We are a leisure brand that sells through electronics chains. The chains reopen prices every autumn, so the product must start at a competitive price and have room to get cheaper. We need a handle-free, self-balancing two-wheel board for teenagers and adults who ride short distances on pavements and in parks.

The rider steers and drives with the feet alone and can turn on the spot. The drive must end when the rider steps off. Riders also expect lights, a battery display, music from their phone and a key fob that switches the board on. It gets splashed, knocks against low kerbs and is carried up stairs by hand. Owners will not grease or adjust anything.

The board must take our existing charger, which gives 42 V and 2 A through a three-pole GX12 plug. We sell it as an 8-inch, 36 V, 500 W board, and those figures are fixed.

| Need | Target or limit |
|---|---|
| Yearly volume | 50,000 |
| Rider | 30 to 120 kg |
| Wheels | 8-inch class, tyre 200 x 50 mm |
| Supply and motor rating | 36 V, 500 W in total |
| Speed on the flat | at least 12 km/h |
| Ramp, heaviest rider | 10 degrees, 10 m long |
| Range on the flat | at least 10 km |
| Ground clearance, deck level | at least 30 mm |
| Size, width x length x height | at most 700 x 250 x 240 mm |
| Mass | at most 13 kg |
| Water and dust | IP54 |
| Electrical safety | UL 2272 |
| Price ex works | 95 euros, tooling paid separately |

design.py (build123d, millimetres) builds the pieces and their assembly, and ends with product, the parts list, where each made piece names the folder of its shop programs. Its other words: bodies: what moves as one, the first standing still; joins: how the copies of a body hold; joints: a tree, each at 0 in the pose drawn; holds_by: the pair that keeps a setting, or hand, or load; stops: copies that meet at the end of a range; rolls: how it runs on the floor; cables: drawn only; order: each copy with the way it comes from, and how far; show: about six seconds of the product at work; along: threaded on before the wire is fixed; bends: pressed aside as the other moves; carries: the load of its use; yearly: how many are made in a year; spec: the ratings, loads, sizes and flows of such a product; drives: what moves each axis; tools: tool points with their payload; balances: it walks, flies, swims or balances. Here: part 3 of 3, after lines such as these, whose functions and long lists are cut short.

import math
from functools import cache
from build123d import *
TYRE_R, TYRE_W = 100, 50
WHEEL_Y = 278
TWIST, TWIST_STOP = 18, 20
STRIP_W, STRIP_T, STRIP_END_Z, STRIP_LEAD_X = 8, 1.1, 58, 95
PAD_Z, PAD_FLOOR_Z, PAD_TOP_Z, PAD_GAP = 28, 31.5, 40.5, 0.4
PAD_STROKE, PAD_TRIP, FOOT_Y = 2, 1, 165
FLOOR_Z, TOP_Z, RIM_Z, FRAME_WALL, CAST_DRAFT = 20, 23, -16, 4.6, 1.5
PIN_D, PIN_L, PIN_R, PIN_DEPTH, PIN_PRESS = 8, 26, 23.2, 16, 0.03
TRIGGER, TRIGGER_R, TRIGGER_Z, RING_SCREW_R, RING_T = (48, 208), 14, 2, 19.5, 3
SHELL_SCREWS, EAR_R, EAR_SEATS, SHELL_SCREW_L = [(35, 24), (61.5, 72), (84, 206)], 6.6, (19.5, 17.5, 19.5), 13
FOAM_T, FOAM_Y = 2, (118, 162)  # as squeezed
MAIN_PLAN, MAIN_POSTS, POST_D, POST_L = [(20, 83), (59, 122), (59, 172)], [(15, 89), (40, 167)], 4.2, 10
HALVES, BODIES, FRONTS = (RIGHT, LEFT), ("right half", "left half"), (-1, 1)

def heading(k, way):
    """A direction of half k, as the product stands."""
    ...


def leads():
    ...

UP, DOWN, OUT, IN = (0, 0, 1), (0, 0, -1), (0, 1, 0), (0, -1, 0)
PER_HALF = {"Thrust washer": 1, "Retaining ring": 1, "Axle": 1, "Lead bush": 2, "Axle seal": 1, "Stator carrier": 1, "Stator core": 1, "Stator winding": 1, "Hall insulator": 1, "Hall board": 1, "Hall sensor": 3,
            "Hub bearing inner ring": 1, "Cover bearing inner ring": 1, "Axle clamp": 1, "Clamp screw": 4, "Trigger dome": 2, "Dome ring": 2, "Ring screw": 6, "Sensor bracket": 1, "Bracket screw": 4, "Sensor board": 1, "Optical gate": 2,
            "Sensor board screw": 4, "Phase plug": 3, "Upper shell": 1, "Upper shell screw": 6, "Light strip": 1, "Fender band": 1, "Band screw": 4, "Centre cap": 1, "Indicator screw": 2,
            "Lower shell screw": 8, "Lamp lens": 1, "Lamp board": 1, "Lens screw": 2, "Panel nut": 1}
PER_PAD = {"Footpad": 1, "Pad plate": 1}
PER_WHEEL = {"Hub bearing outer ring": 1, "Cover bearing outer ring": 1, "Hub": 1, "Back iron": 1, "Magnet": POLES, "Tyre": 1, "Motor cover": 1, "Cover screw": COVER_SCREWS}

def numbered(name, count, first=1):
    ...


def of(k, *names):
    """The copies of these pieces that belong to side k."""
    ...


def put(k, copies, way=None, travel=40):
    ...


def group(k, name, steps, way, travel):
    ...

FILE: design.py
def wheel_steps(k):
    inner, outer = of(k, "Lead bush")
    stator = [put(k, of(k, "Axle")), put(k, [inner], DOWN, 10), put(k, [outer], IN, 10), put(k, of(k, "Stator carrier"), OUT), put(k, of(k, "Stator core", "Stator winding"), OUT, 55), put(k, of(k, "Hall insulator"), IN)]
    stator += group(k, "Hall set", [put(k, of(k, "Hall board")), put(k, of(k, "Hall sensor"), OUT, 10)], IN, 40)
    cover = [put(k, of(k, "Motor cover")), put(k, of(k, "Cover bearing inner ring", "Cover bearing outer ring"), OUT, 20)]
    steps = [put(k, of(k, "Hub")), put(k, of(k, "Hub bearing inner ring", "Hub bearing outer ring"), IN, 60), put(k, of(k, "Back iron"), IN, 45), *(put(k, of(k, "Magnet")[pole::2], IN, 45) for pole in (0, 1)), put(k, of(k, "Tyre"), IN, 55)]
    steps += group(k, "stator", stator, IN, 60) + group(k, "cover", cover, IN, 70) + [put(k, of(k, "Cover screw"), IN, 20), put(k, of(k, "Axle seal"), IN, 60)]
    return group(k, "wheel", steps, DOWN, 220) + [put(k, of(k, "Axle clamp"), DOWN), put(k, of(k, "Clamp screw"), DOWN)]


def deck_steps(k):
    shell = [put(k, of(k, "Upper shell")), put(k, of(k, "Light strip"), UP, 70), put(k, of(k, "Fender band"), UP, 90), put(k, of(k, "Band screw"), DOWN, 85), put(k, of(k, "Centre cap"), UP, 20)]
    shell += [put(k, [("Status indicator-1", "Battery indicator-1")[k]], DOWN), put(k, of(k, "Indicator screw"), DOWN)]
    steps = [put(k, of(k, "Trigger dome"), DOWN), put(k, of(k, "Dome ring"), DOWN), put(k, of(k, "Ring screw"), DOWN)]
    steps += group(k, "pad", [put(k, of(k, "Footpad")), put(k, of(k, "Pad plate"), DOWN, 15)], UP, 45)
    return steps + group(k, "upper shell", shell, UP, 60) + [put(k, of(k, "Upper shell screw"), DOWN, 50)]


def sensor_steps(k):
    board = group(k, "sensor board", [put(k, of(k, "Sensor board")), put(k, of(k, "Optical gate"), UP, 10)], DOWN, 30)
    return [put(k, of(k, "Sensor bracket"), DOWN), put(k, of(k, "Bracket screw"), DOWN), *board, put(k, of(k, "Sensor board screw"), DOWN, 20)]


def controller_steps():
    steps = [put(0, ["Heat plate-1"]), put(0, numbered("Standoff", 4), UP, 15), put(0, numbered("Thermal pad", 2), DOWN, 15), put(0, numbered("MOSFET", 12), DOWN, 15), put(0, numbered("MOSFET screw", 12), DOWN, 15)]
    steps += [put(0, ["Main board-1"], DOWN, 15), put(0, numbered("Main board screw", 4), DOWN, 15)]
    return group(0, "controller", steps, DOWN, 50) + [put(0, numbered("Heat plate screw", 4), DOWN)]


def belly_steps(k):
    rear = -FRONTS[k]
    steps = [put(k, [("Right lower shell-1", "Left lower shell-1")[k]]), *group(k, "lamp", [put(k, of(k, "Lamp lens")), put(k, of(k, "Lamp board"), UP, 20)], UP, 25), put(k, of(k, "Lens screw"), UP, 25)]
    steps += [put(k, [("Power button-1", "Charge socket-1")[k]], (rear, 0, 0), 25), put(k, of(k, "Panel nut"), (-rear, 0, 0), 12)]
    if k == 0:
        steps += [put(k, ["Speaker-1", "Audio module-1", "Remote receiver-1"], UP, 55), put(k, numbered("Speaker screw", 2) + numbered("Module screw", 4), UP, 55)]
    return group(k, "lower shell", steps, DOWN, 70) + [put(k, of(k, "Lower shell screw"), DOWN, 55)]


def order():
    steps = [put(0, ["Right frame-1"]), put(0, ["Stop pin-1"], IN, 25), put(0, ["Pivot tube-1"], IN, 75), put(0, ["Thrust washer-3"], IN, 75), put(1, ["Left frame-1"], OUT, 75)]
    steps += [{"put": of(k, name), "path": [heading(k, (0, 10, 0)), heading(k, (0, 0, -55))]} for k in (0, 1) for name in ("Thrust washer", "Retaining ring")]
    for k in (0, 1):
        steps += deck_steps(k) + wheel_steps(k) + sensor_steps(k)
    steps += controller_steps() + [{"put": [f"Harness sleeve-{k}"], "path": [heading(1, (0, travel, 0)), heading(1, (0, 0, -55))]} for k, travel in ((1, 150), (2, 30))]
    steps += [put(1, numbered("Foam strip", len(FOAM_Y), 2), DOWN), put(1, ["Battery-1"], DOWN, 65), *group(1, "strap", [put(1, ["Battery strap-1"]), put(1, ["Foam strip-1"], UP)], DOWN, 40), put(1, numbered("Strap screw", 4), DOWN)]
    steps += [put(0, of(0, "Phase plug"), DOWN), put(1, of(1, "Phase plug") + ["Hall plug-1", "Battery plug-1", "Charge plug-1"], DOWN)]
    return steps + belly_steps(0) + belly_steps(1)


def joins():
    out = [["Stop pin-1", "Right frame-1", "press"], ["Foam strip-1", "Battery strap-1", "glue"], *([copy, "Left frame-1", "glue"] for copy in numbered("Foam strip", len(FOAM_Y), 2))]
    out += [[copy, "Heat plate-1", "press"] for copy in numbered("Standoff", 4)] + [[copy, "Main board-1", "solder"] for copy in numbered("MOSFET", 12)]
    for k in (0, 1):
        for names, other, how in (
            ("Stator carrier", "Axle", "press"), ("Stator core", "Stator carrier", "press"), ("Back iron", "Hub", "press"), ("Magnet", "Back iron", "glue"), ("Tyre", "Hub", "press"),
            ("Hall insulator", "Stator winding", "glue"), ("Hall board", "Hall insulator", "glue"), ("Hall sensor", "Hall board", "solder"), ("Hall sensor", "Stator core", "glue"),
            ("Hub bearing outer ring", "Hub", "press"), ("Cover bearing outer ring", "Motor cover", "press"),
            ("Lead bush", "Axle", "press"), ("Pad plate", "Footpad", "snap"), ("Optical gate", "Sensor board", "solder"), ("Light strip", "Upper shell", "glue"), ("Centre cap", "Upper shell", "snap"), ("Lamp board", "Lamp lens", "glue"),
        ):
            out += [[copy, *of(k, other), how] for copy in of(k, names)]
    return out


def made(name, material, finish):
    return {name: {"folder": name.lower().replace(" ", "_"), "material": material, "finish": finish}}


def bought(name, what, finish=None, material=None, grams=None, **more):
    return {name: {"bought": what} | {key: value for key, value in (("finish", finish), ("material", material), ("grams", grams)) if value} | more}


PANEL_THREAD = {"d": 12, "pitch": 0.75}
STATOR = "wound hub motor stator, 27 slots, 102 x 26, 36 V 250 W"
# Shells and holders round the battery and the boards are of a flame-retardant grade
# The remote receiver is worked by radio from a key fob
# The wheel bearings have two rubber seals (2RS) and the boards a conformal coat; neither is drawn
PIECES = [
    made("Right frame", "aluminium A380", "aluminium"), made("Left frame", "aluminium A380", "aluminium"), made("Pivot tube", "steel C45", "blackened steel"), made("Thrust washer", "copper", "copper"),
    made("Axle", "steel C45", "blackened steel"), made("Stator carrier", "aluminium A380", "aluminium"), made("Hub", "aluminium A380", "polished aluminium"), made("Back iron", "mild steel S235", "zinc steel"),
    made("Tyre", "rubber NR", "black rubber"), made("Motor cover", "aluminium A380", "aluminium"), made("Axle clamp", "aluminium 6061-T6", "aluminium"),
    made("Lead bush", "silicone", "black rubber"), made("Hall insulator", "PET", "white plastic"), made("Axle seal", "rubber EPDM", "black rubber"),
    made("Footpad", "rubber EPDM", "#d8323c rubber"), made("Pad plate", "ABS", "black plastic"), made("Trigger dome", "silicone", "black rubber"), made("Dome ring", "ABS", "black plastic"),
    made("Sensor bracket", "ABS V0", "black plastic"), made("Battery strap", "ABS V0", "black plastic"), made("Heat plate", "aluminium 5052-H32", "aluminium"), made("Thermal pad", "silicone", "grey rubber"),
    made("Upper shell", "ABS V0", "#0c0c0f paint"), made("Right lower shell", "ABS V0", "#0c0c0f paint"), made("Left lower shell", "ABS V0", "#0c0c0f paint"),
    made("Fender band", "PC", "#3c3e3f smoked plastic"), made("Centre cap", "PC", "#232428 smoked plastic"), made("Lamp lens", "PC", "clear"),
    made("Main board", "FR4", "green plastic"), made("Sensor board", "FR4", "green plastic"), made("Hall board", "FR4", "green plastic"), made("Lamp board", "FR4", "white plastic"),
    made("Status indicator", "FR4", "blue plastic"), made("Battery indicator", "FR4", "blue plastic"),
    bought("Retaining ring", "retaining ring DIN 471 30 x 1.5", "blackened steel", "spring steel", 3.3, flexible=True), bought("Stop pin", f"ISO2338 {PIN_D}x{PIN_L}"),
    bought("Stator core", STATOR, "steel", "steel", 650), bought("Stator winding", STATOR, "copper", "copper", 310), bought("Magnet", "NdFeB N38 arc magnet 26 x 11 x 2.8", "nickel", "steel", 5.9),
    bought("Hub bearing inner ring", "BEARING 6001"), bought("Hub bearing outer ring", "BEARING 6001"), bought("Cover bearing inner ring", "BEARING 6003"), bought("Cover bearing outer ring", "BEARING 6003"),
    bought("Hall sensor", "Hall latch SS41F, TO-92S", "black plastic", "PC", 0.1), bought("Charge plug", "JST SM plug and socket, 2 poles, 3 A", "black plastic", "PA6", 1),
    bought("Optical gate", "slotted optical switch ITR9608", "black plastic", "PC", 0.7), bought("MOSFET", "N-channel MOSFET IRFB3607 75 V 80 A, TO-220 with insulating bush", "black plastic", "copper", 2),
    bought("Standoff", f"STANDOFF M3x{POST_L}"), bought("Light strip", f"adhesive LED strip 2835, lacquered, 12 V 1 W, {STRIP_W} x {STRIP_T}", "black plastic", "PET", 4),
    bought("Battery", "lithium-ion battery pack 10S2P 18650, 36 V 4.4 Ah, 20 A and 30 A for 10 s, with protection board (BMS, off at 2.8 V a cell or 60 C), fuse and two thermistors, one on its own leads", "#1f5fc8 plastic", "PVC", 1000),
    bought("Harness sleeve", "heat-shrink cable sleeve 25.4 mm", "black plastic", "PVC", 8), bought("Foam strip", "self-adhesive foam tape 8 x 3", "black rubber", "foam", 0.4),
    bought("Battery plug", "XT60 plug and socket 60 A", "#f0a81e plastic", "PA6", 7), bought("Phase plug", "sleeved bullet connector pair 4 mm 35 A", "#7fd66a plastic", "PVC", 3), bought("Hall plug", "JST SM plug and socket, 5 poles", "black plastic", "PA6", 2),
    bought("Power button", "momentary push button 12 mm IP65 48 V 1 A", "black plastic", "brass", 5, threads=[{"male": True, **PANEL_THREAD, "from": [0, 0, 0], "to": [0, 0, -8]}]),
    bought("Charge socket", "charge socket GX12, 3 poles, 42 V 5 A", "nickel", "brass", 7, threads=[{"male": True, **PANEL_THREAD, "from": [0, 0, 0], "to": [0, 0, -8]}]),
    bought("Panel nut", "panel nut M12 x 0.75", "nickel", "brass", 1.2, threads=[{"male": False, **PANEL_THREAD, "from": [0, 0, 0], "to": [0, 0, 2.5]}]),
    bought("Speaker", "waterproof speaker 50 mm 4 ohm 3 W", "dark grey plastic", "steel", 35), bought("Audio module", "Bluetooth audio module 12 V 3 W", "blue plastic", "FR4", 6), bought("Remote receiver", "433 MHz remote switch module 36 V, open drain", "green plastic", "FR4", 4),
    bought("Clamp screw", "ISO4762 M8x30"), bought("Cover screw", "ISO10642 M4x12"), bought("Ring screw", "ISO7045 M3x8"), bought("Heat plate screw", "ISO7045 M4x8"),
    *(bought(name, "ISO7045 M3x6") for name in ("MOSFET screw", "Main board screw")), *(bought(name, "ISO7045 M4x12") for name in ("Bracket screw", "Strap screw", "Lower shell screw")),
    *(bought(name, "TAPPING 2.9x8") for name in ("Sensor board screw", "Speaker screw", "Module screw")), *(bought(name, "TAPPING 2.2x6.5") for name in ("Band screw", "Indicator screw")),
    bought("Upper shell screw", f"TAPPING 3.5x{SHELL_SCREW_L}"), bought("Lens screw", "TAPPING 2.9x9.5"),
]
CENTRE, ACROSS, FRAMES = [0, 0, TYRE_R], [0, 1, 0], ("Right frame-1", "Left frame-1")
WHEEL_JOINTS, PADS = ("right wheel", "left wheel"), ("right pad", "left pad")
RIDER_KG = 120

product = {
    "name": "Self-balancing hoverboard, 8 inch",
    "yearly": 50000,
    "pieces": {name: piece for entry in PIECES for name, piece in entry.items()},
    "bodies": {
        "right half": ["Right frame-1"],
        "left half": ["Left frame-1", "Left lower shell-1", "Battery-1", "Battery strap-1", "Battery plug-1", "Hall plug-1", "Charge plug-1", "Battery indicator-1", "Charge socket-1", *numbered("Foam strip", 3), *numbered("Strap screw", 4), *of(1, *PER_HALF)],
        "right rotor": of(0, *PER_WHEEL),
        "left rotor": of(1, *PER_WHEEL),
        "right pad": of(0, *PER_PAD),
        "left pad": of(1, *PER_PAD),
    },
    # Clamp screws (10 N m) and cover screws go in with thread lock, which is not listed
    "joins": joins(),
    "joints": [
        # The rider's feet set the twist; without them only the friction of tube and washers holds it
        {"name": "twist", "type": "hinge", "on": "right half", "moves": "left half", "at": CENTRE, "axis": ACROSS, "range": [-TWIST_STOP - TWIST, TWIST_STOP - TWIST], "holds_by": "load"},
        {"name": "right wheel", "type": "hinge", "on": "right half", "moves": "right rotor", "at": [0, WHEEL_Y, TYRE_R], "axis": ACROSS},
        {"name": "left wheel", "type": "hinge", "on": "left half", "moves": "left rotor", "at": [0, -WHEEL_Y, TYRE_R], "axis": ACROSS},
        # A foot of about 50 N sinks a pad halfway, and its flags break the beams; the domes and the pad's feet lift it again
        *({"name": pad, "type": "slide", "on": BODIES[k], "moves": pad, "at": list((HALVES[k] * Pos(0, TRIGGER[1], TOP_Z)).position), "axis": heading(k, UP), "range": [-PAD_STROKE, 0], "holds_by": "load"} for k, pad in enumerate(PADS)),
    ],
    "stops": [
        *({"joint": "twist", "at": side * TWIST_STOP - TWIST, "between": ["Left frame-1", "Stop pin-1"]} for side in (1, -1)),
        *({"joint": pad, "at": -PAD_STROKE, "between": [*of(k, "Pad plate"), FRAMES[k]]} for k, pad in enumerate(PADS)),
        *({"joint": pad, "at": 0, "between": of(k, "Footpad", "Upper shell")} for k, pad in enumerate(PADS)),
    ],
    "bends": [pair for k in (0, 1) for pair in ([*of(k, "Footpad"), FRAMES[k]], *([dome, *of(k, "Pad plate")] for dome in of(k, "Trigger dome")))],

    # Direct drive, 0.6 N m an ampere: 250 W is 6.2 N m at 390 rpm (14.7 km/h), and 28 A of phase current give 17 N m.
    # The windings (0.34 ohm between leads) then take 530 W, so the pack's 30 A give that peak up to 5 km/h, and 10 N m at top speed.
    # For seconds at a time that climbs 15 degrees with a rider of 100 kg, and 13 degrees with one of 120 kg; the controller tilts the deck back before a limit is reached.
    "drives": [{"joint": joint, "by": of(k, "Stator core", "Back iron"), "rated": 6.2, "peak": 17, "speed": 2340, "brake": False} for k, joint in enumerate(WHEEL_JOINTS)],
    "tools": [{"on": pad, "at": list((half * Pos(0, FOOT_Y, PAD_TOP_Z)).position), "payload_kg": RIDER_KG / 2} for pad, half in zip(numbered("Footpad", 2), HALVES)],
    "balances": True,
    "rolls": {"along": [1, 0, 0], "wheels": [[joint, *of(k, "Tyre")] for k, joint in enumerate(WHEEL_JOINTS)]},
    "carries": [{"on": numbered("Footpad", 2), "newtons": round(RIDER_KG * 9.81)}],
    # Rails: 36 V from the pack through its XT60 plug to the main board, 17 A rated and 30 A peak, clamped by a suppressor diode;
    #   42 V 2 A from the charge socket, through its in-line plug; 36 V behind a 100 mA fuse, always on, for the remote receiver;
    #   12 V 1 A (gate drivers, lamps, audio), 5 V 0.2 A (Hall sensors) and 3.3 V 0.1 A (controller) from the main board's regulators.
    # Each motor: three half bridges on the main board, by three phase wires and their bullet plugs; its Hall board by a five-core lead.
    #   Its current is measured both ways. The motors are the only brakes; above 43 V the controller brakes into the windings.
    # Each sensor board (gyroscope, two rider gates): a four-core link with 12 V; it feeds its half's indicator, lamp and fender strip through fuses.
    #   The left one also reads the pack's second thermistor. At 34 V, with the drop under load added back, or at 50 C
    #   the controller tilts the deck back to a stop, before the pack's protection board cuts off.
    # The button, the charger and 35 A in either motor each pull the timers' break inputs, which shuts all twelve transistors without the firmware.
    # Button, remote receiver and charger also wake the 12 V rail, which the controller then holds.
    "cables": leads(),
    # The main board comes with its leads soldered on. Their plugs are fed through the tube one by one, and the sleeves follow from the battery's side; they are drawn as shrunk
    "order": order(),
    "show": [
        {"move": {"twist": -TWIST}, "seconds": 0.6},
        {"move": dict.fromkeys(PADS, -PAD_STROKE), "seconds": 0.3},
        {"light": True, "seconds": 0.2},
        {"move": {"roll": -500}, "seconds": 1.6},
        {"move": {"twist": -TWIST - 18, "roll": -650}, "seconds": 1.1},
        {"move": {"twist": 0, "roll": -500}, "seconds": 1.1},
        {"move": {"twist": -TWIST, "roll": 0}, "seconds": 1.4},
        {"move": dict.fromkeys(PADS, 0), "seconds": 0.3},
    ],
    "spec": {"grams": 11000, "size": [226, 633, 214], "volts": 36, "watts": 500, "ip": 54},
}
